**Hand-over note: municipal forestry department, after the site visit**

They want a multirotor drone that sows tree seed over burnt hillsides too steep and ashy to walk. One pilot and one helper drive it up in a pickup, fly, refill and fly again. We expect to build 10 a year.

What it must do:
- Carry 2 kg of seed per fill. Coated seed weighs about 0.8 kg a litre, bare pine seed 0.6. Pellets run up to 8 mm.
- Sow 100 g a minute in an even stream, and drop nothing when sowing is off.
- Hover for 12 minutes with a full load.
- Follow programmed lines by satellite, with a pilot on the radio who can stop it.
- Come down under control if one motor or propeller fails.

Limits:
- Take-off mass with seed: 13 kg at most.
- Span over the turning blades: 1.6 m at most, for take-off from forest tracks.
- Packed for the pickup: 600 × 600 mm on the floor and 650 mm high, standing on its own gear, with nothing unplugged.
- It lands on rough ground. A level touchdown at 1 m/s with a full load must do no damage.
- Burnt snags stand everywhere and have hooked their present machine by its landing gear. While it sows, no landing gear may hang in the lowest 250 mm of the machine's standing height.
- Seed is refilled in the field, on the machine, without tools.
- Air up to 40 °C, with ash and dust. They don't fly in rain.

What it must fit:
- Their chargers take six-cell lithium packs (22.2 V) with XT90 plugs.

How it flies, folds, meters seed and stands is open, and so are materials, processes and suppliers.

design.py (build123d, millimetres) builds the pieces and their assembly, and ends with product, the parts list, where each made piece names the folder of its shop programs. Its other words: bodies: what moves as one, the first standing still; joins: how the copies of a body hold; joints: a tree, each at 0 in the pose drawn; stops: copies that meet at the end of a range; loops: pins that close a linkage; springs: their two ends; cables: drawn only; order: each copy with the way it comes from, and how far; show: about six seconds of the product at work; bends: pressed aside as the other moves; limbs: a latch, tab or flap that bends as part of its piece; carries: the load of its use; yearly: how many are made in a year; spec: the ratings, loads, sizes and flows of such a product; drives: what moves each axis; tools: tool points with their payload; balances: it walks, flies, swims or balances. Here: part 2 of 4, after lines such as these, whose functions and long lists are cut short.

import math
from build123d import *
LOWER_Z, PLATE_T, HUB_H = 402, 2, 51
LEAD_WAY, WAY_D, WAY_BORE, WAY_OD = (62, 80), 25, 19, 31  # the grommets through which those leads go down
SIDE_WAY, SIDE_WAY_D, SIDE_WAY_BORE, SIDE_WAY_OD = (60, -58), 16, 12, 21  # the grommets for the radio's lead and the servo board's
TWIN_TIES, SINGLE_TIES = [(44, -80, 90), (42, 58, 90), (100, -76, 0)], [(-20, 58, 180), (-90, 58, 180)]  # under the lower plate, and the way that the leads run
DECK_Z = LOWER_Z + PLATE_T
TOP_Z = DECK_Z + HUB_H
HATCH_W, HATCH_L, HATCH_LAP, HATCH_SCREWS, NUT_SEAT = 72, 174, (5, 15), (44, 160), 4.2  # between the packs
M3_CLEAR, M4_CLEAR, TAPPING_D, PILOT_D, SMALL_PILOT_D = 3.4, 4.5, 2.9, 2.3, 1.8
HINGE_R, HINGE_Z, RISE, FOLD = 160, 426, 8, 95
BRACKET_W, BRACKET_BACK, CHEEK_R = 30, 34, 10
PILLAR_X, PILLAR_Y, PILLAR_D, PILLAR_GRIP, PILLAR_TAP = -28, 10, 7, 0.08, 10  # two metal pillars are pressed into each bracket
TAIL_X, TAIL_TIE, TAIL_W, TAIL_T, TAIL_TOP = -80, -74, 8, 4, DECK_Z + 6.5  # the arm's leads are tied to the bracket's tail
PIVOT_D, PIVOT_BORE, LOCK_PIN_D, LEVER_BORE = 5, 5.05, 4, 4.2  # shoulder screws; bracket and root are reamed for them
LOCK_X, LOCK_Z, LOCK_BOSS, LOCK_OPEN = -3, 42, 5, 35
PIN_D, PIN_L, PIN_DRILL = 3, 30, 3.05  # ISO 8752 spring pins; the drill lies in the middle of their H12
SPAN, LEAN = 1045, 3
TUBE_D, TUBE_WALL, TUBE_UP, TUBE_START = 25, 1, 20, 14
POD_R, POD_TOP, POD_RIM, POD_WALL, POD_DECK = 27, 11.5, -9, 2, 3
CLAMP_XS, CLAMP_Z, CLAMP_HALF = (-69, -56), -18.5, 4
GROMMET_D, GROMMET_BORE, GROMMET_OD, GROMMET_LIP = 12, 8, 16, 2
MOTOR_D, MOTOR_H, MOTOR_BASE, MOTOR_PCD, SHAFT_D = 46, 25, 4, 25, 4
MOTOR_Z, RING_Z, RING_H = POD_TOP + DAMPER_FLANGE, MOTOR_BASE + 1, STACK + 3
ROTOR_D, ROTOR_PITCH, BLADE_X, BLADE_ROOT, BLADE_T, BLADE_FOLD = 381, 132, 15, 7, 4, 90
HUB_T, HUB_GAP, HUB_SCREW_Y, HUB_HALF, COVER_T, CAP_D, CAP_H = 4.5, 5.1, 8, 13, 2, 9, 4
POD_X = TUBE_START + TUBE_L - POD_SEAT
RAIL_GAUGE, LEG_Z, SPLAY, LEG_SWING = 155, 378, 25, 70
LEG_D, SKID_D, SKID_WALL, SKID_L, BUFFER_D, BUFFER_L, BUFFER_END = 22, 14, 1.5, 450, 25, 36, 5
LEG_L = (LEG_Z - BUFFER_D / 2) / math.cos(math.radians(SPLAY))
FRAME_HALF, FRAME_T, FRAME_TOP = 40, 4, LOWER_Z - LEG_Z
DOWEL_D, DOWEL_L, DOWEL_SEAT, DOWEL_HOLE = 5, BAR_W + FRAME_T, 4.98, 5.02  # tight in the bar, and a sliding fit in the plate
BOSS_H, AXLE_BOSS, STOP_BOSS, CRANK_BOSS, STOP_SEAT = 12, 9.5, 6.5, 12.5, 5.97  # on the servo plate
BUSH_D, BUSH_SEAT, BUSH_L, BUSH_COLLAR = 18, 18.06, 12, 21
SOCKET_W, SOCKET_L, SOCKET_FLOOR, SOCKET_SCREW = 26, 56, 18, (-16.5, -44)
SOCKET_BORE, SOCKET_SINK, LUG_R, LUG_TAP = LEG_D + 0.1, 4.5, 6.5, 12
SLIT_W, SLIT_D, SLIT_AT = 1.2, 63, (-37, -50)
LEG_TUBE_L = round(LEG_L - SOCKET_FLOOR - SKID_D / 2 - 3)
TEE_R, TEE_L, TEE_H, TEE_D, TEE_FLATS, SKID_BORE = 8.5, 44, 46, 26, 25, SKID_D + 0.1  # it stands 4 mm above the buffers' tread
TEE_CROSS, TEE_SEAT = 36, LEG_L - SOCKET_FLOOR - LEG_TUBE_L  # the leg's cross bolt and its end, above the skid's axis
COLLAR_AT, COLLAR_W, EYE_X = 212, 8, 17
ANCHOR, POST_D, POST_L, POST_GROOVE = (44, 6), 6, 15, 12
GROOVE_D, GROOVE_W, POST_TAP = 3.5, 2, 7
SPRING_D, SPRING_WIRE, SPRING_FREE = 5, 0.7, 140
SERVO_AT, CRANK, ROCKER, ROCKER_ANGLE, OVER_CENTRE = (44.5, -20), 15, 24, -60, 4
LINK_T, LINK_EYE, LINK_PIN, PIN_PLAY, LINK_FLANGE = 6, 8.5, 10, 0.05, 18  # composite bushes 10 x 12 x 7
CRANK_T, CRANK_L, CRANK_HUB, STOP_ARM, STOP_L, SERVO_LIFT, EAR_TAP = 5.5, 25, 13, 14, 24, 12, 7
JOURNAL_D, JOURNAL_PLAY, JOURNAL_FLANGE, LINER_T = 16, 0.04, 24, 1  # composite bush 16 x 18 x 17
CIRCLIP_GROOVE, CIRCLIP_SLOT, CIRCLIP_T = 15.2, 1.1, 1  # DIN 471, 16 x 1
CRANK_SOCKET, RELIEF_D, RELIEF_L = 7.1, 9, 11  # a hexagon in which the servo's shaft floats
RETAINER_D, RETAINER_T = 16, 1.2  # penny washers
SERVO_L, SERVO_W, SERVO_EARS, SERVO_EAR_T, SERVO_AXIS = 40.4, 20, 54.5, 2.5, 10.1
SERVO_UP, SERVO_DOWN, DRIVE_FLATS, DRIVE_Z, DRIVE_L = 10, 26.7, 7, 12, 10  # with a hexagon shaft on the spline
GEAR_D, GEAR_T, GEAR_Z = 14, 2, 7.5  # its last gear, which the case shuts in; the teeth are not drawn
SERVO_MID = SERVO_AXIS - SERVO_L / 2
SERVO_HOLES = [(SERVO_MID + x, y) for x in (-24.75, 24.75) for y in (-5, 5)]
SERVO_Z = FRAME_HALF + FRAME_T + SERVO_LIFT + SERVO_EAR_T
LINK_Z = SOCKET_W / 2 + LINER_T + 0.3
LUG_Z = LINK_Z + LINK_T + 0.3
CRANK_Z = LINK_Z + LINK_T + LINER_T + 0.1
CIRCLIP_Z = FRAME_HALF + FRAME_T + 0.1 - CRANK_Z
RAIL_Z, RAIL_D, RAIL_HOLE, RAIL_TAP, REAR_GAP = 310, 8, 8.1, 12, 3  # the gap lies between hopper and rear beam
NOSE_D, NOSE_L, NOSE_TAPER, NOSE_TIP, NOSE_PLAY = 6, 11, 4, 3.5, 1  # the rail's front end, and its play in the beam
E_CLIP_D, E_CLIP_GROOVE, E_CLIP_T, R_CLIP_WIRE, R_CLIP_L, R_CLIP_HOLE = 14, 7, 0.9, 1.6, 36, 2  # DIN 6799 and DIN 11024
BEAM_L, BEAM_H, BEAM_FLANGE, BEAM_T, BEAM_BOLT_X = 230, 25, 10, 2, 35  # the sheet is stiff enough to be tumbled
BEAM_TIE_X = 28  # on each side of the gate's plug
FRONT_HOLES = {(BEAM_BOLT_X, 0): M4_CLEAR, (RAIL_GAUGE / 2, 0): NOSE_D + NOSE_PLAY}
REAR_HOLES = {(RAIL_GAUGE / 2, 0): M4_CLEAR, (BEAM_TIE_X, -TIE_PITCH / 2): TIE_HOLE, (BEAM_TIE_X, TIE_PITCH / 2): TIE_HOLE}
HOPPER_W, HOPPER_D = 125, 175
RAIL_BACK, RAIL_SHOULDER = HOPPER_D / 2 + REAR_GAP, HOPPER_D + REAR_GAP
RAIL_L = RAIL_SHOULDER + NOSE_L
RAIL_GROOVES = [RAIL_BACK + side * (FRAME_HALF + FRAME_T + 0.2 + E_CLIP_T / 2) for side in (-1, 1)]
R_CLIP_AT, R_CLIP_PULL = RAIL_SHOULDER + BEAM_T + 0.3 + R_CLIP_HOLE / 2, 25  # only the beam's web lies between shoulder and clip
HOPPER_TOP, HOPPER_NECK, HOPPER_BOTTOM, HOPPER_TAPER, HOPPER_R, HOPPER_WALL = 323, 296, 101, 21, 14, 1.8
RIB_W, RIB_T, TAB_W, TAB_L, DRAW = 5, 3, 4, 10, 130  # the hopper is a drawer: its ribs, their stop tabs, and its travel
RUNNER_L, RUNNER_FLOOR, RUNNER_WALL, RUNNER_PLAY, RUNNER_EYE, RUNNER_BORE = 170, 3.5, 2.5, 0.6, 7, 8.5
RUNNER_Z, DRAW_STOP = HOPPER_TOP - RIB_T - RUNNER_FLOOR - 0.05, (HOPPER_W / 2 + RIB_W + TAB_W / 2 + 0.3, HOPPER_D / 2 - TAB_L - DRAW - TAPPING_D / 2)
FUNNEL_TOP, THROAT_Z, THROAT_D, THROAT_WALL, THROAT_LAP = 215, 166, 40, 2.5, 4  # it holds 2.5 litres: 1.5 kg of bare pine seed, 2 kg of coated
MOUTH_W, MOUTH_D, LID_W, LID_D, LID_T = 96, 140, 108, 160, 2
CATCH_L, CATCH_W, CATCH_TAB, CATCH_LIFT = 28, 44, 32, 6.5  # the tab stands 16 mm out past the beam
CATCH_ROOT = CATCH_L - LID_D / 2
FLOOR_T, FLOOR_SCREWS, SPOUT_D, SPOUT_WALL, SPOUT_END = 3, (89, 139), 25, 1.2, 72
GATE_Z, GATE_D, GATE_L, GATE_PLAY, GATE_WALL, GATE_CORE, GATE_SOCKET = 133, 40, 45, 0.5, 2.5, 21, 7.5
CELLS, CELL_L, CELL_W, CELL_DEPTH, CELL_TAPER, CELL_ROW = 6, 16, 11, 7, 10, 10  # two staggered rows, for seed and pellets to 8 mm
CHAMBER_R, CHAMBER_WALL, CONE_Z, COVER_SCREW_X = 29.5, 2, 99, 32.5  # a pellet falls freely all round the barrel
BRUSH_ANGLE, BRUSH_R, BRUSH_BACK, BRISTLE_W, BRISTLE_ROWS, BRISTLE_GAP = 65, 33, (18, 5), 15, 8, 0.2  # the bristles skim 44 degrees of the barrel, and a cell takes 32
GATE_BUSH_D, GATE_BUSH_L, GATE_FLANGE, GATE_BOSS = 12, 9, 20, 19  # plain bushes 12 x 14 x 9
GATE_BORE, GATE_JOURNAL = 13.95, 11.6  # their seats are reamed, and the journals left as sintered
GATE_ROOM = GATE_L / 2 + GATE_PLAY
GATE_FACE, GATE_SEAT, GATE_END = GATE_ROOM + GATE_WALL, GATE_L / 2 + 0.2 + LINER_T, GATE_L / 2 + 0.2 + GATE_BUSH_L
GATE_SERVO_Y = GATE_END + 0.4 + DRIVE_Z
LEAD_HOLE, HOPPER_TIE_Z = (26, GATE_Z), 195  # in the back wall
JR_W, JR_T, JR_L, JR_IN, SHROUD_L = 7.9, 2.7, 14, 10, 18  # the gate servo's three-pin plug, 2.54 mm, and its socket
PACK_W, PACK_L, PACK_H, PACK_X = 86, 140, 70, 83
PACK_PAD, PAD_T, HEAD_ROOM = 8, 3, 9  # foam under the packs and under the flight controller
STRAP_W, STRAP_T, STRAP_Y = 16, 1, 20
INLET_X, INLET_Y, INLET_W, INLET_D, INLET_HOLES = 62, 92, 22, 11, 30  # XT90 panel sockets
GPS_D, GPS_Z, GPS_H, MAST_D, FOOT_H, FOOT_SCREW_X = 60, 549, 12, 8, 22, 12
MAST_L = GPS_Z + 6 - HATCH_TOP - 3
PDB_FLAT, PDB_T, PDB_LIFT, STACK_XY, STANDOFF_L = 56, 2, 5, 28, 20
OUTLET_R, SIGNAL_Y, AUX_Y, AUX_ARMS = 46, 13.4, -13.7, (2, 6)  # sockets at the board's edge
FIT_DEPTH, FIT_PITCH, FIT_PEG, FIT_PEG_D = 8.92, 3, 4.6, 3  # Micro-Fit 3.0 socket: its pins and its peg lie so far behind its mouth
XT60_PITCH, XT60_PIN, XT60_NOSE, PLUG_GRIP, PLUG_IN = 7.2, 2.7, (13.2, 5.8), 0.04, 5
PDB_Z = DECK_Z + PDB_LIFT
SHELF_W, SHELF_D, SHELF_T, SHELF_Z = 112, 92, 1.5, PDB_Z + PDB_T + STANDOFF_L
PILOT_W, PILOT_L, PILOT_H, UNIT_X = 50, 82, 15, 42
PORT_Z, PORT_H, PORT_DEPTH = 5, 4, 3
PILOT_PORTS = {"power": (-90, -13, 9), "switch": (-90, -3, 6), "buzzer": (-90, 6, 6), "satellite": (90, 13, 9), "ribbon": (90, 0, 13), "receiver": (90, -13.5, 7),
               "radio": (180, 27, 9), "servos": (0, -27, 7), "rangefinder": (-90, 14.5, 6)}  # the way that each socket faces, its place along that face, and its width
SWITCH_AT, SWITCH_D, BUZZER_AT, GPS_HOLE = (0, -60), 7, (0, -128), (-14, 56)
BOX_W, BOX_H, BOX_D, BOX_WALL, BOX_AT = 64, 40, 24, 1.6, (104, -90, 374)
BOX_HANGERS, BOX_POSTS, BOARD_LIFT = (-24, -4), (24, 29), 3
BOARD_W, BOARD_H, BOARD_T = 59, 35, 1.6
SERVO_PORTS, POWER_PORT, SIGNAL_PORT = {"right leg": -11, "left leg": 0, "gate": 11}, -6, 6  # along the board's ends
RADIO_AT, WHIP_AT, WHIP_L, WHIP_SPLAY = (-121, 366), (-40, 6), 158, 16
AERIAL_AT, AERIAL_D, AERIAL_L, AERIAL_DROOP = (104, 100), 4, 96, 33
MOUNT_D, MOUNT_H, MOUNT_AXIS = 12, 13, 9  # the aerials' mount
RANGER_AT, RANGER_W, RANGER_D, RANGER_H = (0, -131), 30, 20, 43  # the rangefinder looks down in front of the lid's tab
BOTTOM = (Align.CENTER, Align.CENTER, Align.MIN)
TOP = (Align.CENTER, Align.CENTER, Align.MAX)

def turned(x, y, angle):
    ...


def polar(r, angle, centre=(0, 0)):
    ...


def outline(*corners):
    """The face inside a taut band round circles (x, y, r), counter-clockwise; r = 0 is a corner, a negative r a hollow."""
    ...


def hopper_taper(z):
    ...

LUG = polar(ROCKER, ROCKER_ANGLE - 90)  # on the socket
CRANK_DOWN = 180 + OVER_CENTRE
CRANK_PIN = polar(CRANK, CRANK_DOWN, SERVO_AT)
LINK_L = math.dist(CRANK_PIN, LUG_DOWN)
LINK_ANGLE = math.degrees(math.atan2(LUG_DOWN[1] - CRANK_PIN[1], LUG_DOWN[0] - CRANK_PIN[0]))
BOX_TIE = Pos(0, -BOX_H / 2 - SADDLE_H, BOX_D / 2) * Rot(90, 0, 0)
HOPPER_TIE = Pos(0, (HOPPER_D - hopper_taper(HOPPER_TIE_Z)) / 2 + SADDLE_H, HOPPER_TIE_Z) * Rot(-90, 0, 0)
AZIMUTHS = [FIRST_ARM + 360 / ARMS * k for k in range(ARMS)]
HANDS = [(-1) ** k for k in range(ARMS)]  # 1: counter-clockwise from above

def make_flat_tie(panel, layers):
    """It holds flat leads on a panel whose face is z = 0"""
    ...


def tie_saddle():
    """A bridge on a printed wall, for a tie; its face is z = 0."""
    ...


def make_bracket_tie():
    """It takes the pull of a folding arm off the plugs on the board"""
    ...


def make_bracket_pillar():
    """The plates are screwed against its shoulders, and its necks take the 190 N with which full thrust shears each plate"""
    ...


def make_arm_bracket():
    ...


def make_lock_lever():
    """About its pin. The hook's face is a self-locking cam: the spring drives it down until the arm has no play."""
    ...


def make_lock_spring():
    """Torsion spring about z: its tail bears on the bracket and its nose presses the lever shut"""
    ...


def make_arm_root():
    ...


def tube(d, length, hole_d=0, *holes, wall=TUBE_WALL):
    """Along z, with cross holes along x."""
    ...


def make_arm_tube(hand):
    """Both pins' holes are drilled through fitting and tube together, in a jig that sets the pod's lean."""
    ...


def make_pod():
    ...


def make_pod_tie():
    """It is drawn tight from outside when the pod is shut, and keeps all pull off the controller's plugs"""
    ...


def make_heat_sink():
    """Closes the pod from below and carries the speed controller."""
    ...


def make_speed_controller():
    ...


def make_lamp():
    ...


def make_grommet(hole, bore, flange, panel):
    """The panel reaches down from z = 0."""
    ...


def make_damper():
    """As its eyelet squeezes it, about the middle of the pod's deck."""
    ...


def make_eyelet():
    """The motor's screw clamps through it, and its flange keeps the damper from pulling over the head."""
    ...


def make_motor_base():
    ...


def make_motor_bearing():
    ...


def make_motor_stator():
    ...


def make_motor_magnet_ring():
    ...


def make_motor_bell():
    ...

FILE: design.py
def socket_plan():
    half = SOCKET_W / 2
    return outline((0, 0, half), (*LUG, LUG_R), (-half - 5.5, SOCKET_SCREW[1] + 12.5, -5.5), (*SOCKET_SCREW, 5.5), (1 - half, 1 - SOCKET_L, 1), (half - 1, 1 - SOCKET_L, 1))


def make_leg_socket():
    with BuildPart() as socket:
        extrude(socket_plan(), amount=SOCKET_W / 2, both=True)
        with Locations(LUG):
            Cylinder((LINK_PIN - PIN_PLAY) / 2, LUG_Z, align=BOTTOM)  # the link's pin
        chamfer(socket.edges().sort_by(Axis.Z)[-1], 0.3)
        with Locations((*LUG, LUG_Z)):
            Hole(2, LUG_TAP)
            Hole(1.65, LUG_TAP + 2)
        with Locations((0, 0, SOCKET_W / 2), Location((0, 0, -SOCKET_W / 2), (180, 0, 0))):
            CounterSinkHole(BUSH_D / 2, BUSH_D / 2 + 0.3, SOCKET_W / 2, 90)
        with Locations(Location((0, -SOCKET_L, 0), (90, 0, 0))):
            CounterSinkHole(SOCKET_BORE / 2, SOCKET_BORE / 2 + 0.5, SOCKET_L - SOCKET_FLOOR, 90)
        with Locations((*SOCKET_SCREW, SOCKET_W / 2)):
            CounterBoreHole(M4_CLEAR / 2, 4, SOCKET_SINK, SOCKET_W / 2)
            Hole(2)
        with Locations(SLIT_AT):
            Cylinder(SLIT_D / 2, SLIT_W, mode=Mode.SUBTRACT)
    return socket.part


def crank_plan():
    """Its flank lies on the stop post when the leg is down"""
    return outline((0, 0, CRANK_HUB), (CRANK, 0, LINK_EYE), (STOP_ARM + 2, CRANK_HUB - 3, 3))


def make_crank():
    """Pin and journal are one with the web. A circlip keeps it in its bush, and the servo's shaft gives it nothing but torque"""
    with BuildPart() as crank:
        extrude(crank_plan(), amount=CRANK_T)
        Cylinder((JOURNAL_D - JOURNAL_PLAY) / 2, CRANK_L, align=BOTTOM)
        with Locations((CRANK, 0)):
            Cylinder((LINK_PIN - PIN_PLAY) / 2, LINK_T + LINER_T, align=TOP)
        ends = crank.edges().group_by(Axis.Z)
        chamfer(ends[0] + ends[-1], 0.3)
        with BuildSketch(Plane.XY.offset(CIRCLIP_Z + CIRCLIP_T / 2)):
            Circle(JOURNAL_D)
            Circle(CIRCLIP_GROOVE / 2, mode=Mode.SUBTRACT)
        extrude(amount=CIRCLIP_SLOT / 2, both=True, mode=Mode.SUBTRACT)
        Cylinder(RELIEF_D / 2, RELIEF_L, align=BOTTOM, mode=Mode.SUBTRACT)
        with BuildSketch():
            RegularPolygon(CRANK_SOCKET / 2, 6, major_radius=False)
        extrude(amount=CRANK_L, mode=Mode.SUBTRACT)
    return crank.part


def link_plan():
    return outline((0, 0, LINK_EYE), (13, -12.5, -8), (LINK_L - 13, -12.5, -8), (LINK_L, 0, LINK_EYE), (LINK_L - 13, 12.5, -8), (13, 12.5, -8))


def make_link():
    with BuildPart() as link:
        extrude(link_plan(), amount=LINK_T)
        with Locations((0, 0, LINK_T), Location((LINK_L, 0, 0), (180, 0, 0))):
            CounterSinkHole(LINK_PIN / 2 + LINER_T, LINK_PIN / 2 + LINER_T + 0.8, counter_sink_angle=90)  # under each bush's flange
    return link.part


def make_spring_post():
    with BuildPart() as post:
        Cylinder(POST_D / 2, POST_L, align=BOTTOM)
        chamfer(post.edges().filter_by(GeomType.CIRCLE), 0.3)
        with BuildSketch(Plane.XY.offset(POST_GROOVE)):  # for the spring's hook
            Circle(POST_D)
            Circle(GROOVE_D / 2, mode=Mode.SUBTRACT)
        extrude(amount=GROOVE_W / 2, both=True, mode=Mode.SUBTRACT)
        with Locations(Rot(180, 0, 0)):
            Hole(1.5, POST_TAP)
            Hole(1.25, POST_TAP + 1.5)
    return post.part


def make_leg_tube():
    return tube(LEG_D, LEG_TUBE_L, 3.2, LEG_L - TEE_CROSS - SOCKET_FLOOR)


def make_skid():
    """It is the gear's spring, between its two buffers."""
    return tube(SKID_D, SKID_L, wall=SKID_WALL)


def tee_plan():
    half = TEE_FLATS / 2
    return outline((0, 0, TEE_R), (half, TEE_R, 0), (half, TEE_H, 0), (-half, TEE_H, 0), (-half, TEE_R, 0))


def make_skid_tee():
    """About the skid's axis, z; the leg rises along y. Both tubes are bonded into closed bores, which take the 41 N m of a landing on one buffer."""
    with BuildPart() as tee:
        extrude(tee_plan(), amount=TEE_L / 2, both=True)
        with BuildSketch(Plane.ZX.offset(TEE_R)):
            Rectangle(2 * TEE_L, 2 * TEE_D)
            Circle(TEE_D / 2, mode=Mode.SUBTRACT)
        extrude(amount=TEE_H, mode=Mode.SUBTRACT)
        with Locations(*[Rot(a, 0, 0) * Pos(0, 0, TEE_L / 2) for a in (0, 180)]):
            CounterSinkHole(SKID_BORE / 2, SKID_BORE / 2 + 0.3, TEE_L / 2, 90)
        with Locations(Location((0, TEE_H, 0), (-90, 0, 0))):
            CounterSinkHole(SOCKET_BORE / 2, SOCKET_BORE / 2 + 0.4, TEE_H - TEE_SEAT, 90)
        with Locations(Location((0, TEE_CROSS, 0), (0, 90, 0))):
            Hole(1.6)
    return tee.part


def make_skid_buffer():
    r = BUFFER_D / 2
    with BuildPart() as buffer:
        with BuildSketch(Plane.XZ):
            add(outline((0, 0, 0), (r - 4, 4, 4), (r - 2, 11, 2), (r + 0.5, 17, -2), (r - 2, 23, 2), (r - 2.5, BUFFER_L - 1, 1), (0, BUFFER_L, 0)))
        revolve(axis=Axis.Z)
        with Locations((0, 0, BUFFER_L)):
            Hole(SKID_D / 2 - 0.25, BUFFER_L - BUFFER_END)
    return buffer.part


def make_spring_collar():
    ear = -LEG_D / 2 - 5.5
    with BuildPart() as collar:
        Cylinder(LEG_D / 2 + 2.5, COLLAR_W, rotation=(90, 0, 0))
        extrude(outline((ear, 0, COLLAR_W / 2 - 0.2), (-11, 0.2 - COLLAR_W / 2, 0), (-11, COLLAR_W / 2 - 0.2, 0)), amount=CLAMP_HALF, both=True)
        extrude(outline((EYE_X, 0, 3.2), (11, 3.2, 0), (11, -3.2, 0)), amount=1.25, both=True)
        Cylinder(LEG_D / 2 + 0.02, 2 * COLLAR_W, rotation=(90, 0, 0), mode=Mode.SUBTRACT)
        with Locations((ear, 0)):
            Hole(M3_CLEAR / 2)
            Box(16, 2 * COLLAR_W, 1.5, mode=Mode.SUBTRACT)
        with Locations((EYE_X, 0)):
            Hole(1.1)
    return collar.part


def make_leg_spring():
    """The coils of a tension spring. The hook at each end is not drawn"""
    with BuildPart() as spring:
        Cylinder(SPRING_D / 2, SPRING_L, align=BOTTOM)
        Hole(SPRING_D / 2 - SPRING_WIRE)
    return spring.part


def make_servo_case():
    """The ears' underside is z = 0 and the output's axis is z."""
    with BuildPart() as case:
        with BuildSketch(Plane.XY.offset(-SERVO_DOWN)):
            with Locations((SERVO_MID, 0)):
                RectangleRounded(SERVO_L, SERVO_W, 1.5)
        extrude(amount=SERVO_DOWN + SERVO_UP)
        for z in (-SERVO_DOWN + 8, SERVO_UP - 5):  # seams of the case
            with BuildSketch(Plane.XY.offset(z)):
                with Locations((SERVO_MID, 0)):
                    Rectangle(SERVO_L + 1, SERVO_W + 1)
                    RectangleRounded(SERVO_L - 0.5, SERVO_W - 0.5, 1.5, mode=Mode.SUBTRACT)
            extrude(amount=0.3, mode=Mode.SUBTRACT)
        with BuildSketch():
            with Locations((SERVO_MID, 0)):
                RectangleRounded(SERVO_EARS, SERVO_W - 1, 1.5)
            with Locations(*SERVO_HOLES):
                Circle(1.8, mode=Mode.SUBTRACT)
        extrude(amount=SERVO_EAR_T)
        with Locations((0, 0, SERVO_UP)):
            Cylinder(6.5, 1.6, align=BOTTOM)
            Cylinder(3.05, 4, mode=Mode.SUBTRACT)
        with Locations((0, 0, GEAR_Z)):
            Cylinder(GEAR_D / 2 + 0.2, GEAR_T + 0.1, mode=Mode.SUBTRACT)
    return case.part


def make_servo_output():
    with BuildPart() as output:
        with BuildSketch(Plane.XY.offset(DRIVE_Z)):
            RegularPolygon(DRIVE_FLATS / 2, 6, major_radius=False)
        extrude(amount=DRIVE_L)
        chamfer(output.edges().group_by(Axis.Z)[-1], 0.5)
        with Locations((0, 0, DRIVE_Z)):
            Cylinder(2.95, DRIVE_Z - GEAR_Z, align=TOP)
        with Locations((0, 0, GEAR_Z)):
            Cylinder(GEAR_D / 2, GEAR_T)
    return output.part


# ---- Seed dispenser; its runner, hopper and floor stand at their heights in the aircraft ----

def make_payload_rail():
    """From its back end. The hopper's beam shuts against its shoulder, and is kept there by an R-clip."""
    with BuildPart() as rail:
        Cylinder(RAIL_D / 2, RAIL_SHOULDER, align=BOTTOM)
        chamfer(rail.edges().sort_by(Axis.Z)[0], 0.3)
        with Locations((0, 0, RAIL_SHOULDER)):
            Cylinder(NOSE_D / 2, NOSE_L - NOSE_TAPER, align=BOTTOM)
        with Locations((0, 0, RAIL_L)):
            Cone(NOSE_D / 2, NOSE_TIP / 2, NOSE_TAPER, align=TOP)
        with BuildSketch(*[Plane.XY.offset(z) for z in RAIL_GROOVES]):
            Circle(RAIL_D)
            Circle(E_CLIP_GROOVE / 2, mode=Mode.SUBTRACT)
        extrude(amount=(E_CLIP_T + 0.05) / 2, both=True, mode=Mode.SUBTRACT)
        with Locations((0, 0, R_CLIP_AT)):
            Cylinder(R_CLIP_HOLE / 2, 2 * RAIL_D, rotation=(0, 90, 0), mode=Mode.SUBTRACT)
        with Locations(Rot(180, 0, 0)):
            Hole(2, RAIL_TAP)
            Hole(1.65, RAIL_TAP + 2)
    return rail.part


def make_hopper_runner():
    """The right one. It lies on the retracts' fingers and is threaded on the rail; the hopper's rib slides in its groove"""
    inner, groove, floor = HOPPER_W / 2 + RUNNER_PLAY, RIB_W + TAB_W, RUNNER_Z + RUNNER_FLOOR
    top, outer = HOPPER_TOP + RUNNER_PLAY + RUNNER_WALL, inner + groove + RUNNER_WALL
    eye_ys = [side * (y - RUNNER_EYE / 2) for side in (-1, 1) for y in (FRAME_HALF - 0.3, RUNNER_L / 2)]
    with BuildPart() as runner:
        with Locations((inner, 0, RUNNER_Z)):
            Box(outer - inner, RUNNER_L, top - RUNNER_Z, align=(Align.MIN, Align.CENTER, Align.MIN))
        with BuildSketch(*[Plane.XZ.offset(y) for y in eye_ys]):
            add(outline((RAIL_GAUGE / 2, RAIL_Z, RUNNER_EYE), (outer, top, 0), (inner, top, 0), (inner, RUNNER_Z, 0)))
            with Locations((RAIL_GAUGE / 2, RAIL_Z)):
                Circle(RUNNER_BORE / 2, mode=Mode.SUBTRACT)
        extrude(amount=RUNNER_EYE / 2, both=True)
        with Locations(*[(DRAW_STOP[0], side * DRAW_STOP[1], top) for side in (-1, 1)]):  # for the stop screw, at whichever end is in front
            Cylinder(3.5, 4, align=BOTTOM)
            Hole(PILOT_D / 2)
        with BuildSketch(Plane.YZ.offset(inner)):
            with Locations((0, floor)):
                Rectangle(RUNNER_L, HOPPER_TOP + RUNNER_PLAY - floor, align=(Align.CENTER, Align.MIN))
            with GridLocations(RUNNER_L, 0, 2, 1):  # lead-in
                with Locations((0, (floor + HOPPER_TOP + RUNNER_PLAY) / 2)):
                    RegularPolygon(RIB_T, 4)
        extrude(amount=groove, mode=Mode.SUBTRACT)
    return runner.part


def channel(holes):
    with BuildPart() as beam:
        with BuildSketch(Plane.YZ):
            with Locations((0, BEAM_FLANGE)):
                RectangleRounded(BEAM_H, 2 * BEAM_FLANGE, 2 * BEAM_T)
                RectangleRounded(BEAM_H - 2 * BEAM_T, 2 * (BEAM_FLANGE - BEAM_T), BEAM_T, mode=Mode.SUBTRACT)
                Rectangle(2 * BEAM_H, 2 * BEAM_FLANGE, align=(Align.CENTER, Align.MIN), mode=Mode.SUBTRACT)
        extrude(amount=BEAM_L / 2, both=True)
        for (x, y), d in holes.items():
            with Locations((-x, y), (x, y)):
                Hole(d / 2)
    return beam.part


def make_hopper_beam():
    """The front one, by which the hopper is drawn out."""
    return channel(FRONT_HOLES)


def make_rear_beam():
    """It ties the rails together, and carries the gate's socket"""
    return channel(REAR_HOLES)


def hopper_section(z, inset=0):
    less = hopper_taper(z) + 2 * inset
    with BuildSketch(Plane.XY.offset(z)) as section:
        RectangleRounded(HOPPER_W - less, HOPPER_D - less, HOPPER_R - inset)
    return section.sketch


def throat_section(z, grown=0):
    with BuildSketch(Plane.XY.offset(z)) as section:
        RectangleRounded(THROAT_D + 2 * grown, THROAT_D + 2 * grown, 8 + grown)
    return section.sketch


def make_hopper():
    """It is filled on the aircraft: drawn forward to its stops, its mouth stands out past the hub between the front arms."""
    with BuildPart() as gate_room:  # under the funnel
        loft([hopper_section(z, HOPPER_WALL) for z in (HOPPER_BOTTOM - 1, FUNNEL_TOP - 1)], ruled=True)
        loft([throat_section(THROAT_Z, THROAT_WALL), hopper_section(FUNNEL_TOP, HOPPER_WALL - THROAT_WALL)], ruled=True, mode=Mode.SUBTRACT)
        with Locations((0, 0, HOPPER_BOTTOM - 1)):
            with GridLocations(*FLOOR_SCREWS, 2, 2):
                Cylinder(4.2, 13, align=BOTTOM, mode=Mode.SUBTRACT)
    with BuildPart() as hopper:
        loft([hopper_section(z) for z in (HOPPER_BOTTOM, HOPPER_NECK, HOPPER_TOP)], ruled=True)
        with BuildSketch(Plane.XY.offset(HOPPER_TOP)):  # the ribs and their tabs
            RectangleRounded(HOPPER_W + 2 * RIB_W, HOPPER_D, 2)
            with Locations((0, (HOPPER_D - TAB_L) / 2)):
                Rectangle(HOPPER_W + 2 * (RIB_W + TAB_W), TAB_L)
        extrude(amount=-RIB_T)
        loft([throat_section(THROAT_Z), *[hopper_section(z, HOPPER_WALL) for z in (FUNNEL_TOP, HOPPER_NECK, HOPPER_TOP - 2)]], ruled=True, mode=Mode.SUBTRACT)
        add(gate_room.part, mode=Mode.SUBTRACT)
        extrude(throat_section(THROAT_Z, THROAT_WALL) - throat_section(THROAT_Z), amount=-THROAT_LAP)  # it reaches into the gate's housing
        with Locations((0, 7, HOPPER_TOP)):  # grooves and back stop for the lid
            Box(LID_W + 6, LID_D - 10, LID_T + 2, align=BOTTOM)
        with Locations((0, 0, HOPPER_TOP)):
            Box(LID_W + 0.8, LID_D, LID_T + 0.6, align=BOTTOM, mode=Mode.SUBTRACT)
            Box(LID_W - 6, LID_D, 10, align=BOTTOM, mode=Mode.SUBTRACT)
        with BuildSketch(Plane.XY.offset(HOPPER_TOP)):
            RectangleRounded(MOUTH_W, MOUTH_D, 12)
        extrude(amount=-5, mode=Mode.SUBTRACT)
        with Locations((0, 0, HOPPER_BOTTOM)):
            with GridLocations(*FLOOR_SCREWS, 2, 2):
                Cylinder(PILOT_D / 2, 12, align=BOTTOM, mode=Mode.SUBTRACT)
        with BuildSketch(Plane.XZ):
            with Locations((-BEAM_BOLT_X, RAIL_Z), (BEAM_BOLT_X, RAIL_Z)):
                Circle(M4_CLEAR / 2)
        extrude(amount=HOPPER_D, mode=Mode.SUBTRACT)
        add(HOPPER_TIE * tie_saddle())
        with BuildSketch(Plane.XZ):
            with Locations(LEAD_HOLE):
                SlotOverall(10, 5)  # passes the gate servo's flat plug
        extrude(amount=-HOPPER_D, mode=Mode.SUBTRACT)
    return hopper.part


def make_hopper_lid():
    """A tongue cut free in it has a barb that drops behind the mouth's front edge"""
    with BuildPart() as lid:
        with BuildSketch():
            RectangleRounded(LID_W, LID_D, 6)
            with Locations((0, CATCH_ROOT)):
                Rectangle(CATCH_W + 1.6, CATCH_L, align=(Align.CENTER, Align.MAX), mode=Mode.SUBTRACT)
                Rectangle(CATCH_W, CATCH_L + CATCH_TAB, align=(Align.CENTER, Align.MAX))
        extrude(amount=LID_T)
        with BuildSketch(Plane.YZ):
            edge = 0.6 - MOUTH_D / 2
            Polygon((edge, 0), (edge, -1.5), (edge + 1, -1.5), (edge + 6, 0), align=None)
            with Locations((-LID_D / 2 - CATCH_TAB, LID_T / 2)):
                Circle(LID_T)  # a finger lifts this bead, and pulls on it
        extrude(amount=CATCH_W / 2, both=True)
    return lid.part


def gate_opening(less=0):
    """The way in for the barrel, and the T-slots of both brushes."""
    with BuildSketch() as opening:
        Circle(GATE_D / 2 + GATE_PLAY - less)
        with Locations(Rot(0, 0, -BRUSH_ANGLE), Rot(0, 0, BRUSH_ANGLE)):
            Rectangle(BRISTLE_W + 0.6 - 2 * less, BRUSH_R + 1, align=(Align.CENTER, Align.MIN))
            with Locations((0, BRUSH_R + BRUSH_BACK[1] / 2)):
                Rectangle(BRUSH_BACK[0] + 0.4 - 2 * less, BRUSH_BACK[1] + 0.4 - 2 * less)
    return opening.sketch


def gate_chamber(wall, end):
    """Round above the barrel's axis, and below it a cone of 45 degrees down to the spout."""
    r, rise = SPOUT_D / 2 - SPOUT_WALL + math.sqrt(2) * wall, 2 * (GATE_Z - CONE_Z)
    with BuildPart() as chamber:
        with BuildSketch(Plane.XZ):
            with Locations((0, GATE_Z)):
                Circle(CHAMBER_R + wall)
                Rectangle(2 * (CHAMBER_R + wall), GATE_Z - CONE_Z, align=(Align.CENTER, Align.MAX))
        extrude(amount=end, both=True)
        with Locations((0, 0, CONE_Z)):
            Cone(r, r + rise, rise, align=BOTTOM, mode=Mode.INTERSECT)
    return chamber.part


def make_hopper_floor():
    """With the spout, the gate's closed housing and the servo's posts."""
    less, front = HOPPER_TAPER + 2 * HOPPER_WALL + 0.5, Plane((0, 0, GATE_Z), x_dir=(1, 0, 0), z_dir=(0, -1, 0))
    with BuildPart() as floor:
        extrude(hopper_section(HOPPER_BOTTOM), amount=-FLOOR_T)
        fillet(floor.edges().group_by(Axis.Z)[0], 1.5)
        with BuildSketch(Plane.XY.offset(HOPPER_BOTTOM)):  # ribs that centre it in the hopper
            with GridLocations(HOPPER_W - less - 2, 0, 2, 1):
                Rectangle(2, 110)
            with GridLocations(0, HOPPER_D - less - 2, 1, 2):
                Rectangle(60, 2)
        extrude(amount=3)
        with Locations((0, 0, SPOUT_END)):
            Cylinder(SPOUT_D / 2, HOPPER_BOTTOM - SPOUT_END, align=BOTTOM)
        add(gate_chamber(CHAMBER_WALL, GATE_FACE))
        with BuildSketch(front):
            Rectangle(2 * GATE_FACE, THROAT_Z - 1 - GATE_Z, align=(Align.CENTER, Align.MIN))
            with Locations(Rot(0, 0, -BRUSH_ANGLE), Rot(0, 0, BRUSH_ANGLE)):
                Rectangle(BRUSH_BACK[0] + 2 * CHAMBER_WALL, BRUSH_R + BRUSH_BACK[1] + CHAMBER_WALL, align=(Align.CENTER, Align.MIN))
            with GridLocations(2 * COVER_SCREW_X, 0, 2, 1):
                Circle(3.5)
        extrude(amount=GATE_FACE, both=True)
        with Locations(front):
            Cylinder(GATE_BOSS / 2, GATE_END, align=TOP)
        add(gate_chamber(0, GATE_ROOM), mode=Mode.SUBTRACT)
        extrude(throat_section(GATE_Z, THROAT_WALL + GATE_PLAY), amount=THROAT_Z - GATE_Z, mode=Mode.SUBTRACT)
        extrude(front.offset(-GATE_ROOM) * gate_opening(), amount=GATE_ROOM + GATE_FACE, mode=Mode.SUBTRACT)
        with Locations(front):
            CounterBoreHole(GATE_BORE / 2, GATE_FLANGE / 2 + 0.3, GATE_SEAT, GATE_END)
        with Locations(front.offset(GATE_FACE)):
            with GridLocations(2 * COVER_SCREW_X, 0, 2, 1):
                Hole(PILOT_D / 2, 10)
        with Locations((0, 0, CONE_Z)):
            Hole(SPOUT_D / 2 - SPOUT_WALL, CONE_Z - SPOUT_END)
        with BuildSketch(Plane.XZ.offset(SERVO_EAR_T - GATE_SERVO_Y)):
            with Locations(*[(x, HOPPER_BOTTOM) for x, _ in SERVO_HOLES[::2]]):
                Rectangle(8, GATE_Z + 9 - HOPPER_BOTTOM, align=(Align.CENTER, Align.MIN))
            with Locations(*[(x, GATE_Z + z) for x, z in SERVO_HOLES]):
                Circle(PILOT_D / 2, mode=Mode.SUBTRACT)
        extrude(amount=8)
        with GridLocations(*FLOOR_SCREWS, 2, 2):
            Cylinder(1.6, HOPPER_BOTTOM + 1, align=BOTTOM, mode=Mode.SUBTRACT)
    return floor.part


def make_gate_cover():
    """Its spigot fills the housing's opening, below z = 0, and it carries the barrel's front bush"""
    backs = [(*polar(BRUSH_R + BRUSH_BACK[1] / 2, 90 + side * BRUSH_ANGLE), BRUSH_BACK[0] / 2 + 2.5) for side in (-1, 1)]
    with BuildPart() as cover:
        extrude(outline((0, 0, GATE_D / 2 + 3), (COVER_SCREW_X, 0, 4), *backs, (-COVER_SCREW_X, 0, 4)), amount=CHAMBER_WALL)
        extrude(gate_opening(0.2), amount=-GATE_WALL)
        chamfer(cover.edges().group_by(Axis.Z)[0], 0.4)
        Cylinder(GATE_BOSS / 2, GATE_END - GATE_FACE, align=BOTTOM)
        with Locations(Location((0, 0, -GATE_WALL), (180, 0, 0))):
            CounterBoreHole(GATE_BORE / 2, GATE_FLANGE / 2 + 0.3, GATE_SEAT - GATE_ROOM)
        with GridLocations(2 * COVER_SCREW_X, 0, 2, 1):
            Hole(1.6)
    return cover.part


def make_gate_barrel():
    """A cell wheel about z. Its twelve cells pass 5 g a turn, 100 g a minute at 20 rpm, and nothing when it stands"""
    with BuildPart() as cell:
        with BuildSketch(Plane.YZ.offset(GATE_D / 2)):
            SlotOverall(CELL_L, CELL_W, rotation=90)
        extrude(amount=-CELL_DEPTH, taper=CELL_TAPER)
    with BuildPart() as barrel:
        Cylinder(GATE_D / 2, GATE_L)
        Cylinder(GATE_JOURNAL / 2, 2 * GATE_END)
        chamfer(barrel.edges().group_by(Axis.Z)[0] + barrel.edges().group_by(Axis.Z)[-1], 0.6)
        for z, start in ((-CELL_ROW, 0), (CELL_ROW, 180 / CELLS)):
            with Locations((0, 0, z)):
                with PolarLocations(0, CELLS, start):
                    add(cell.part, mode=Mode.SUBTRACT)
        Cylinder(GATE_CORE / 2, GATE_L - 2 * GATE_WALL, mode=Mode.SUBTRACT)
        with BuildSketch():  # for the servo's shaft; the powder leaves by both ends
            RegularPolygon(GATE_SOCKET / 2, 6, major_radius=False)
        extrude(amount=GATE_END, both=True, mode=Mode.SUBTRACT)
    return barrel.part


def make_gate_brush():
    """About the barrel's axis. It strikes the cells off level, and is wider than a cell, so the gate is shut wherever it stops. Each row of bristles is drawn as one strip"""
    with BuildPart() as brush:
        with BuildSketch():
            with Locations((0, BRUSH_R)):
                Rectangle(*BRUSH_BACK, align=(Align.CENTER, Align.MIN))
                with GridLocations((BRISTLE_W - 1) / (BRISTLE_ROWS - 1), 0, BRISTLE_ROWS, 1):
                    Rectangle(1, BRUSH_R / 2, align=(Align.CENTER, Align.MAX))
            Circle(GATE_D / 2 + BRISTLE_GAP, mode=Mode.SUBTRACT)
        extrude(amount=GATE_ROOM - 0.1, both=True)
    return brush.part


def make_gate_plug():
    return block(JR_W + PLUG_GRIP, JR_T + PLUG_GRIP, JR_L, 0.3)


def make_gate_socket():
    """The end of the extension lead that stays on the aircraft; its mouth is at z = 0."""
    with BuildPart() as socket:
        add(block(JR_W + 2.6, JR_T + 1.8, SHROUD_L, 0.3))
        add(block(JR_W, JR_T, JR_IN, 0.3), mode=Mode.SUBTRACT)
    return socket.part


# ---- Batteries and electronics ----

def block(w, d, h, r):
    with BuildPart() as piece:
        with BuildSketch():
            RectangleRounded(w, d, r)
        extrude(amount=h)
    return piece.part


def make_battery():
    with BuildPart() as pack:
        Box(PACK_W, PACK_L, PACK_H, align=BOTTOM)
        fillet(pack.edges(), 6)
    return pack.part

def make_battery_pad():
    """The right one, of firm closed-cell foam (100 kPa at a quarter's squeeze). It bears the whole pack, 6 mm above the screws' low heads"""
    with BuildPart() as pad:
        with BuildSketch():
            RectangleRounded(PACK_W - 2, PACK_L, 6)
            heads = [turned(HINGE_R + PILLAR_X, y, a) for a in AZIMUTHS[2:4] for y in (-PILLAR_Y, PILLAR_Y)]
            with Locations(*[(x - PACK_X, y) for x, y in heads]):
                Circle(HEAD_ROOM / 2, mode=Mode.SUBTRACT)
        extrude(amount=PACK_PAD)
    return pad.part


def make_battery_strap():
    """As it lies when pulled tight; its buckle and overlap are not drawn"""
    high = PLATE_T + PACK_PAD + PACK_H
    with BuildPart() as strap:
        with BuildSketch(Plane.XZ):
            for grown, mode in ((STRAP_T, Mode.ADD), (0, Mode.SUBTRACT)):
                add(outline((1 - PACK_W / 2, 1, 1 + grown), (PACK_W / 2 - 1, 1, 1 + grown), (PACK_W / 2 - 6, high - 6, 6 + grown), (6 - PACK_W / 2, high - 6, 6 + grown)), mode=mode)
        extrude(amount=STRAP_W / 2, both=True)
    return strap.part


def make_battery_socket():
    """XT90 panel socket; its flange lies under the plate, at z = 0."""
    with BuildPart() as socket:
        with BuildSketch():
            RectangleRounded(INLET_HOLES + 8, INLET_D + 1, 4)
            with GridLocations(INLET_HOLES, 0, 2, 1):
                Circle(1.5, mode=Mode.SUBTRACT)
        extrude(amount=-4)
        with BuildSketch(Plane.XY.offset(-14)):
            RectangleRounded(INLET_W, INLET_D, 2)
        extrude(amount=18)
        with BuildSketch(Plane.XY.offset(4)):
            add(plug_key(INLET_W - 3, INLET_D - 3))
        extrude(amount=-10, mode=Mode.SUBTRACT)
    return socket.part


def plug_key(w, d, grip=0):
    """The nose of an XT plug: two corners are cut off, so that it goes in one way only."""
    with BuildSketch() as key:
        Rectangle(w + grip, d + grip)
        chamfer(key.vertices().group_by(Axis.X)[-1], 2)
    return key.sketch


def make_battery_plug():
    with BuildPart() as plug:
        with BuildSketch():
            RectangleRounded(INLET_W, INLET_D, 2)
        extrude(amount=18)
        extrude(plug_key(INLET_W - 3, INLET_D - 3, PLUG_GRIP), amount=-9.5)
    return plug.part


def make_arm_socket():
    """XT60 board socket along z; its pins stand at z = 0."""
    with BuildPart() as socket:
        with Locations((0, 0, -2)):
            Box(15.6, 8.2, 10, align=BOTTOM)
        extrude(plug_key(*XT60_NOSE, PLUG_GRIP), amount=15.4)
    return socket.part


def make_arm_plug():
    with BuildPart() as plug:
        with BuildSketch():
            RectangleRounded(15.6, 8, 1)
        extrude(amount=16)
        extrude(plug_key(*XT60_NOSE), amount=7.8, mode=Mode.SUBTRACT)
    return plug.part


def pilot_port(name):
    """The floor of one of the flight controller's sockets, with x pointing out of it."""
    facing, along, _ = PILOT_PORTS[name]
    return Rot(0, 0, facing) * Pos((PILOT_L if facing % 180 else PILOT_W) / 2 - PORT_DEPTH, along, PORT_Z)


def make_flight_controller():
    """Its sockets are in its ends and sides, where the leads have room under the hatch."""
    with BuildPart() as unit:
        add(block(PILOT_W, PILOT_L, PILOT_H, 6))
        chamfer(unit.edges().group_by(Axis.Z)[-1], 1.5)
        for name, (_, _, width) in PILOT_PORTS.items():
            with Locations(pilot_port(name)):
                Box(PORT_DEPTH, width, PORT_H, align=(Align.MIN, Align.CENTER, Align.CENTER), mode=Mode.SUBTRACT)
    return unit.part


def make_controller_pad():
    return block(PILOT_W - 6, PILOT_L - 10, PAD_T, 4)


def make_receiver():
    return block(22, 46, 13, 2)


def make_aerial_mount():
    """It holds the receiver's two aerials out below the hub, clear of the plates and the packs; the second lies behind the servo box."""
    with BuildPart() as mount:
        Cylinder(MOUNT_D / 2, MOUNT_H, align=BOTTOM)
        fillet(mount.edges().sort_by(Axis.Z)[-1], 1.5)
        with Locations(*[Rot(0, 0, a) * Pos(0, 0, MOUNT_AXIS) * Rot(0, 90 + AERIAL_DROOP, 0) for a in (0, 90)]):
            Cylinder(AERIAL_D / 2, AERIAL_L, align=BOTTOM)
    return mount.part


def make_power_module():
    return block(22, 40, 11, 2)


def make_buzzer():
    with BuildPart() as buzzer:
        Cylinder(11, 8, align=BOTTOM)
        with Locations((0, 0, 8)):
            Hole(1.5, 2)
    return buzzer.part


def make_arming_switch():
    """Its body lies under the panel, at z = 0."""
    with BuildPart() as switch:
        Cylinder(4.75, 10, align=TOP)
        Cylinder(SWITCH_D / 2, 5, align=BOTTOM)
        Cylinder(2, 8, align=BOTTOM)
    return switch.part


def make_switch_nut():
    with BuildPart() as nut:
        with BuildSketch():
            RegularPolygon(5, 6, major_radius=False)
            Circle(SWITCH_D / 2, mode=Mode.SUBTRACT)
        extrude(amount=1.8)
    return nut.part


def make_mast_foot():
    with BuildPart() as foot:
        with BuildSketch():
            SlotOverall(2 * FOOT_SCREW_X + 9, 9)
        extrude(amount=10)
        Cone(9, 6.5, FOOT_H, align=BOTTOM)
        with Locations((0, 0, FOOT_H)):
            CounterSinkHole(MAST_D / 2 + 0.1, MAST_D / 2 + 0.5, FOOT_H - 3, 90)
        with GridLocations(2 * FOOT_SCREW_X, 0, 2, 1):
            Hole(PILOT_D / 2)
    return foot.part


def make_mast():
    return tube(MAST_D, MAST_L)


def make_satellite_unit():
    with BuildPart() as unit:
        with BuildSketch(Plane.XZ):
            with BuildLine():
                Polyline((0, GPS_H), (0, 6), (MAST_D / 2 + 0.05, 6), (MAST_D / 2 + 0.05, -4), (6, -4), (7, 0), (GPS_D / 2 - 1, 0), (GPS_D / 2, 1), (GPS_D / 2, 4))
                ThreePointArc((GPS_D / 2, 4), (GPS_D / 2 - 6, GPS_H - 2.5), (GPS_D / 2 - 15, GPS_H))
                Line((GPS_D / 2 - 15, GPS_H), (0, GPS_H))
            make_face()
        revolve(axis=Axis.Z)
    return unit.part


def make_telemetry_radio():
    """With its whip antenna; z stands off the plate."""
    with BuildPart() as radio:
        add(block(50, 28, 11, 3))
        with Locations(Location((*WHIP_AT, 5.5), (0, 90, 0))):
            Cylinder(3.5, 16, align=BOTTOM)
        with Locations((*WHIP_AT, 5.5)):
            Sphere(4.5)
        with Locations(Plane((*WHIP_AT, 5.5), z_dir=(*polar(1, -90 - WHIP_SPLAY), 0))):
            Cone(4, 1.5, WHIP_L, align=BOTTOM)
    return radio.part


def make_rangefinder():
    """Its two lenses look along z."""
    with BuildPart() as ranger:
        add(block(RANGER_W, RANGER_D, RANGER_H, 2))
        with Locations((-7, 0, RANGER_H), (7, 0, RANGER_H)):
            Hole(6, 1)
    return ranger.part


def make_servo_box():
    """Open toward +z; it hangs from the lower plate by the two bosses on its top."""
    hang = LOWER_Z - BOX_AT[2]
    with BuildPart() as box:
        add(block(BOX_W, BOX_H, BOX_D - BOX_WALL, 3))
        with BuildSketch(Plane.XY.offset(BOX_WALL)):
            RectangleRounded(BOX_W - 2 * BOX_WALL, BOX_H - 2 * BOX_WALL, 1.4)
        extrude(amount=BOX_D, mode=Mode.SUBTRACT)
        with GridLocations(*BOX_POSTS, 2, 2):
            Cylinder(2.5, BOX_WALL + BOARD_LIFT, align=BOTTOM)
            Hole(1.2)
        with Locations(*[Location((x, hang, BOX_D / 2), (-90, 0, 0)) for x in BOX_HANGERS]):
            Cylinder(4.5, hang - BOX_H / 2, align=TOP)
            Hole(PILOT_D / 2, 10)
        add(BOX_TIE * tie_saddle())
        with BuildSketch(Plane.YZ):  # for the plugs and their latches
            with Locations((0, BOX_WALL + BOARD_LIFT + BOARD_T + 5)):
                RectangleRounded(BOARD_H - 2, 11, 1)
        extrude(amount=BOX_W, both=True, mode=Mode.SUBTRACT)
    return box.part


def make_servo_box_lid():
    """Its posts hold the board down."""
    with BuildPart() as lid:
        add(block(BOX_W, BOX_H, BOX_WALL, 3))
        chamfer(lid.edges().group_by(Axis.Z)[-1], 0.6)
        with BuildSketch():
            RectangleRounded(BOX_W - 2 * BOX_WALL - 0.5, BOX_H - 2 * BOX_WALL - 0.5, 1.4)
            RectangleRounded(BOX_W - 2 * BOX_WALL - 3, BOX_H - 2 * BOX_WALL - 3, 0.5, mode=Mode.SUBTRACT)
        extrude(amount=-2)
        with Locations((0, 0, 2 * BOX_WALL + BOARD_LIFT + BOARD_T - BOX_D)):
            with GridLocations(*BOX_POSTS, 2, 2):
                Cylinder(2.5, BOX_D - 2 * BOX_WALL - BOARD_LIFT - BOARD_T, align=BOTTOM)
                Cylinder(SMALL_PILOT_D / 2, 9, align=BOTTOM, mode=Mode.SUBTRACT)
    return lid.part


def make_servo_board():
    with BuildPart() as board:
        with BuildSketch():
            Rectangle(BOARD_W, BOARD_H)
            with GridLocations(*BOX_POSTS, 2, 2):
                Circle(1.2, mode=Mode.SUBTRACT)
            with Locations((BOARD_W / 2 - FIT_PEG, POWER_PORT)):
                Circle(FIT_PEG_D / 2, mode=Mode.SUBTRACT)
        extrude(amount=BOARD_T)
    return board.part


# ---- Standard parts ----

def make_screw(d, length, head):
    """head: "socket" ISO 4762, "button" ISO 7380, "flanged" ISO 7380-2, "countersunk" ISO 10642 or "tapping"."""
    r = d / 2
    tip = [(0, -length), (0.3, -length), (r, 0.8 * d - length)] if head == "tapping" else [(0, -length), (0.76 * r, -length), (r, 0.12 * d - length)]
    top = {"socket": [(r, 0), (0.75 * d + 0.5, 0), (0.75 * d + 0.5, 0.9 * d), (0.65 * d + 0.5, d), (0, d)],
           "button": [(r, 0), (0.95 * d, 0), (0.95 * d, 0.08 * d), (0.8 * d, 0.3 * d), (0.45 * d, 0.55 * d), (0, 0.55 * d)],
           "flanged": [(r, 0), (1.15 * d, 0), (1.15 * d, 0.2 * d), (0.87 * d, 0.22 * d), (0.45 * d, 0.55 * d), (0, 0.55 * d)],
           "countersunk": [(r, -0.62 * d), (1.12 * d, 0), (0, 0)],
           "tapping": [(r, 0), (0.95 * d, 0), (0.95 * d, 0.48 * d), (0.62 * d, 0.83 * d), (0, 0.83 * d)]}[head]
    with BuildPart() as screw:
        with BuildSketch(Plane.XZ):
            Polygon(*tip, *top, align=None)
        revolve(axis=Axis.Z)
        with BuildSketch(Plane.XY.offset(top[-1][1])):
            RegularPolygon(0.38 * d if head == "socket" else 0.32 * d, 6, major_radius=False)
        extrude(amount=-0.4 * d, mode=Mode.SUBTRACT)
    return screw.part


def make_shoulder_screw(d, length):
    """The shoulder stands on z = 0, and the thread, a size smaller, points down."""
    thread = d - 1
    with BuildPart() as screw:
        with Locations((0, 0, -thread / 2)):
            Cylinder(thread / 2, thread / 2 + 4, align=TOP)
        chamfer(screw.edges().sort_by(Axis.Z)[0], 0.1 * thread)
        Cylinder(0.37 * thread, thread / 2, align=TOP)
        Cylinder(d / 2, length, align=BOTTOM)
        with Locations((0, 0, length)):
            Cylinder(d - 0.5, thread, align=BOTTOM)
        with BuildSketch(Plane.XY.offset(length + thread)):
            RegularPolygon(d / 4, 6, major_radius=False)
        extrude(amount=-thread / 2, mode=Mode.SUBTRACT)
    return screw.part


def make_flanged_bush(bore, length, flange):
    """The flange stands on z = 0, and the body goes down into its housing."""
    with BuildPart() as bush:
        Cylinder(bore / 2 + LINER_T, length - LINER_T, align=TOP)
        chamfer(bush.edges().sort_by(Axis.Z)[0], 0.3)
        Cylinder(flange / 2, LINER_T, align=BOTTOM)
        Hole(bore / 2)
        chamfer(bush.edges().group_by(Axis.Z)[-1].sort_by(SortBy.RADIUS)[0], 0.5)
    return bush.part


def make_dowel_pin(d, length):
    with BuildPart() as pin:
        Cylinder(d / 2, length, align=BOTTOM)
        chamfer(pin.edges().filter_by(GeomType.CIRCLE), 0.4)
    return pin.part


def make_circlip():
    inner = CIRCLIP_GROOVE / 2
    with BuildPart() as ring:
        with BuildSketch():
            with Locations((0, 0.45)):
                Circle(inner + 1.75)
            Rectangle(10, inner + 4, align=(Align.CENTER, Align.MAX))  # the lugs
            Circle(inner + 3.7, mode=Mode.INTERSECT)
            Circle(inner, mode=Mode.SUBTRACT)
            Rectangle(3.3, 2 * inner, align=(Align.CENTER, Align.MAX), mode=Mode.SUBTRACT)
            with Locations((-3.3, -9), (3.3, -9)):
                Circle(0.85, mode=Mode.SUBTRACT)
        extrude(amount=CIRCLIP_T)
    return ring.part


def make_e_clip():
    """Open toward +x."""
    with BuildPart() as clip:
        with BuildSketch():
            Circle(E_CLIP_D / 2)
            Circle(E_CLIP_GROOVE / 2, mode=Mode.SUBTRACT)
            Rectangle(E_CLIP_D, E_CLIP_GROOVE - 1, align=(Align.MIN, Align.CENTER), mode=Mode.SUBTRACT)
        extrude(amount=E_CLIP_T)
    return clip.part


def make_r_clip():
    """On a rail's nose along z, with its straight leg along x and its loop toward -x."""
    grip, loop, bend, y = (NOSE_D + R_CLIP_WIRE) / 2 + 0.05, 2.4 * R_CLIP_WIRE, 2 * R_CLIP_WIRE, 3.2 * R_CLIP_WIRE
    x = math.sqrt((grip + bend) ** 2 - y**2)  # the bends beside the rail have their centres at (-x, y) and (x, y)
    back = -x - math.sqrt((bend + loop) ** 2 - (y - loop) ** 2)
    tip, f, g = R_CLIP_L + back - loop - R_CLIP_WIRE / 2, loop / (loop + bend), grip / (grip + bend)
    with BuildPart() as clip:
        with BuildLine() as wire:
            leg = Line((tip, 0), (back, 0))
            for end in ((back - f * (x + back), loop + f * (y - loop)), (-g * x, g * y), (g * x, g * y), (x + 0.77 * bend, y - 0.64 * bend)):
                leg = TangentArc(leg @ 1, end, tangent=leg % 1)
        with BuildSketch(Plane((tip, 0, 0), z_dir=(-1, 0, 0))):
            Circle(R_CLIP_WIRE / 2)
        sweep(path=wire.line)
    return clip.part


def make_lock_nut(d):
    flats = 1.5 * d + 1
    with BuildPart() as nut:
        with BuildSketch():
            RegularPolygon(flats / 2, 6, major_radius=False)
        extrude(amount=0.8 * d)
        Cylinder(0.47 * flats, d + 1, align=BOTTOM)
        Hole(d / 2)
    return nut.part


def make_broaching_nut():
    """Its knurled shank cuts itself into the laminate, from z = 0 up."""
    with BuildPart() as nut:
        Cylinder(2.8, 1.5, align=TOP)
        Cylinder(NUT_SEAT / 2 + 0.04, 1.5, align=BOTTOM)
        Hole(1.5)
    return nut.part


def make_ring(outside, bore, length):
    """Washers and spacers."""
    with BuildPart() as ring:
        Cylinder(outside / 2, length, align=BOTTOM)
        Hole(bore / 2)
    return ring.part


def make_spring_pin():
    """As it sits, pressed together by its hole."""
    with BuildPart() as pin:
        Cylinder(PIN_D / 2, PIN_L, align=BOTTOM)
        chamfer(pin.edges().filter_by(GeomType.CIRCLE), 0.3)
        Hole(PIN_D / 2 - 0.6)
        Box(PIN_D, 0.3, PIN_L, align=(Align.MIN, Align.CENTER, Align.MIN), mode=Mode.SUBTRACT)
    return pin.part


# ---- Where the units stand ----

FLIP, TO_FRONT, TO_BACK, TO_RIGHT, TO_LEFT = Rot(180, 0, 0), Rot(90, 0, 0), Rot(-90, 0, 0), Rot(0, 90, 0), Rot(0, -90, 0)  # where a piece's z points
WORLD = Location()
HINGES = [Rot(0, 0, a) * Pos(HINGE_R, 0, HINGE_Z) for a in AZIMUTHS]
ARM_FRAMES = [p * Rot(0, -RISE, 0) for p in HINGES]
LOCKS = [p * Pos(LOCK_X, 0, LOCK_Z) for p in ARM_FRAMES]
PODS = [p * Pos(POD_X, 0, TUBE_UP) * Rot(hand * LEAN, 0, 0) for p, hand in zip(ARM_FRAMES, HANDS)]
MOTORS = [p * Pos(0, 0, MOTOR_Z) for p in PODS]
CLOCKS = [(90 - a) % 180 - 90 for a in AZIMUTHS]
ROTORS = [p * Pos(0, 0, MOTOR_H) * Rot(0, 0, c) for p, c in zip(MOTORS, CLOCKS)]
BLADES = [p * Rot(0, 0, a) * Pos(BLADE_X, 0, HUB_T) for p in ROTORS for a in (0, 180)]
OUTLETS = [Rot(0, 0, a) * Pos(OUTLET_R, 0, PDB_Z + PDB_T + 4.1) * TO_RIGHT * Rot(0, 0, 90) for a in AZIMUTHS]
RETRACTS = [Rot(0, 0, a) * Pos(RAIL_GAUGE / 2, 0, LEG_Z) * TO_FRONT for a in (0, 180)]
LEGS = [p * Rot(0, 0, SPLAY) for p in RETRACTS]
FEET = [p * Pos(0, -LEG_L) for p in LEGS]
SERVOS = [p * Pos(*SERVO_AT, SERVO_Z) * FLIP for p in RETRACTS]
CRANKS = [p * Pos(*SERVO_AT, CRANK_Z) * Rot(0, 0, CRANK_DOWN) for p in RETRACTS]
LINKS = [p * Pos(*CRANK_PIN, LINK_Z) * Rot(0, 0, LINK_ANGLE) for p in RETRACTS]
BEAMS = [Pos(0, -HOPPER_D / 2, RAIL_Z) * TO_FRONT, Pos(0, RAIL_BACK, RAIL_Z) * TO_BACK]
SIDES = [Rot(0, 0, 180), WORLD]  # left and right
GATE_SERVO = Pos(0, GATE_SERVO_Y, GATE_Z) * TO_FRONT
GATE = Pos(0, 0, GATE_Z) * TO_FRONT
RAILS = [Pos(side * RAIL_GAUGE / 2, RAIL_BACK, RAIL_Z) * TO_FRONT * Rot(0, 0, 90 + 90 * side) for side in (-1, 1)]
GATE_PLUG = Pos(-SHROUD_L / 2, RAIL_BACK + BEAM_T + JR_T / 2 + 0.9, RAIL_Z) * TO_RIGHT
BOX = Pos(BOX_AT) * TO_FRONT
INLETS = [Pos(side * INLET_X, INLET_Y, TOP_Z) * Rot(0, 0, 90 - 90 * side) for side in (-1, 1)]
STACK_POSTS = [Pos(x, y) for x in (-STACK_XY, STACK_XY) for y in (-STACK_XY, STACK_XY)]
SHELF_TOP = SHELF_Z + SHELF_T
PILLARS = [p * Pos(PILLAR_X, y, DECK_Z + HUB_H / 2 - HINGE_Z) for p in HINGES for y in (-PILLAR_Y, PILLAR_Y)]
TAILS = [p * Pos(TAIL_TIE, 0, TAIL_TOP - HINGE_Z) for p in HINGES]
TWINS, SINGLES = ([Pos(x, y, LOWER_Z) * Rot(0, 0, a) * FLIP for x, y, a in ties] for ties in (TWIN_TIES, SINGLE_TIES))
SINGLES += [BOX * BOX_TIE, HOPPER_TIE]
BEAM_TIES = [BEAMS[1] * Pos(x, 0, BEAM_T) for x in (BEAM_TIE_X, -BEAM_TIE_X)]


def at(place, x=0, y=0, z=0):
    return list((place * Pos(x, y, z)).position)


def way(place, x=0, y=0, z=1):
    return list((Vector(at(place, x, y, z)) - place.position).normalized())


def leg_spring_ends(side):
    """The hooks lie in the collar's eye and the post's groove."""
    eye, post = Vector(at(LEGS[side], EYE_X, -COLLAR_AT)), Vector(at(RETRACTS[side], *ANCHOR, POST_GROOVE - FRAME_HALF))
    along = (post - eye).normalized()
    return eye + 4.3 * along, post - 3.4 * along


SPRING_ENDS = [leg_spring_ends(side) for side in (0, 1)]
SPRING_L = (SPRING_ENDS[0][1] - SPRING_ENDS[0][0]).length

if __name__ == "__main__":
    button = {n: make_screw(3, n, "button") for n in (6, 10, 12, 16, 20)}
    socket_m3 = {n: make_screw(3, n, "socket") for n in (12, 30)}
    socket_m4 = {n: make_screw(4, n, "socket") for n in (10, 20)}
    button_m4, tapping, box_screw = make_screw(4, 12, "button"), make_screw(TAPPING_D, 9.5, "tapping"), make_screw(2.2, 13, "tapping")
    flanged_m3, stop_screw, dowel = make_screw(3, 8, "flanged"), make_screw(TAPPING_D, 13, "tapping"), make_dowel_pin(DOWEL_D, DOWEL_L)
    pivot_screw, lock_pin = make_shoulder_screw(PIVOT_D, BRACKET_W), make_shoulder_screw(LOCK_PIN_D, BRACKET_W)
    nut_m3, nut_m4, spring_pin, hatch_nut = make_lock_nut(3), make_lock_nut(4), make_spring_pin(), make_broaching_nut()
    washer_m3, washer_m4, blade_washer, retainer = make_ring(7, 3.2, 0.5), make_ring(9, 4.3, 0.8), make_ring(10, 5.3, 0.5), make_ring(RETAINER_D, 4.3, RETAINER_T)
    spacer, standoff, servo_spacer = make_ring(6, 3.2, PDB_LIFT), make_ring(6, 3, STANDOFF_L), make_ring(6, 3.2, SERVO_LIFT)
    link_bush, crank_bush = make_flanged_bush(LINK_PIN, LINK_T + LINER_T, LINK_FLANGE), make_flanged_bush(JOURNAL_D, BOSS_H + FRAME_T + LINER_T, JOURNAL_FLANGE)
    gate_bush, stop_post, circlip, e_clip, r_clip = make_flanged_bush(GATE_BUSH_D, GATE_BUSH_L, GATE_FLANGE), make_dowel_pin(POST_D, STOP_L), make_circlip(), make_e_clip(), make_r_clip()
    bracket, pillar, lever, lock_spring, root = make_arm_bracket(), make_bracket_pillar(), make_lock_lever(), make_lock_spring(), make_arm_root()
    arm_tubes = [(hand, p * Pos(TUBE_START, 0, TUBE_UP) * TO_RIGHT * Rot(0, 0, 90)) for p, hand in zip(ARM_FRAMES, HANDS)]
    tubes, side_grommet = {hand: make_arm_tube(hand) for hand in (1, -1)}, make_grommet(SIDE_WAY_D, SIDE_WAY_BORE, SIDE_WAY_OD, PLATE_T)
    bracket_tie, pod_tie, single_tie, twin_tie, beam_tie = make_bracket_tie(), make_pod_tie(), make_flat_tie(PLATE_T, 1), make_flat_tie(PLATE_T, 2), make_flat_tie(BEAM_T, 1)
    pod, sink, controller, lamp, eyelet = make_pod(), make_heat_sink(), make_speed_controller(), make_lamp(), make_eyelet()
    damper, grommet, plate_grommet = make_damper(), make_grommet(GROMMET_D, GROMMET_BORE, GROMMET_OD, POD_WALL), make_grommet(WAY_D, WAY_BORE, WAY_OD, PLATE_T)
    base, bearing, stator, magnets, bell = make_motor_base(), make_motor_bearing(), make_motor_stator(), make_motor_magnet_ring(), make_motor_bell()
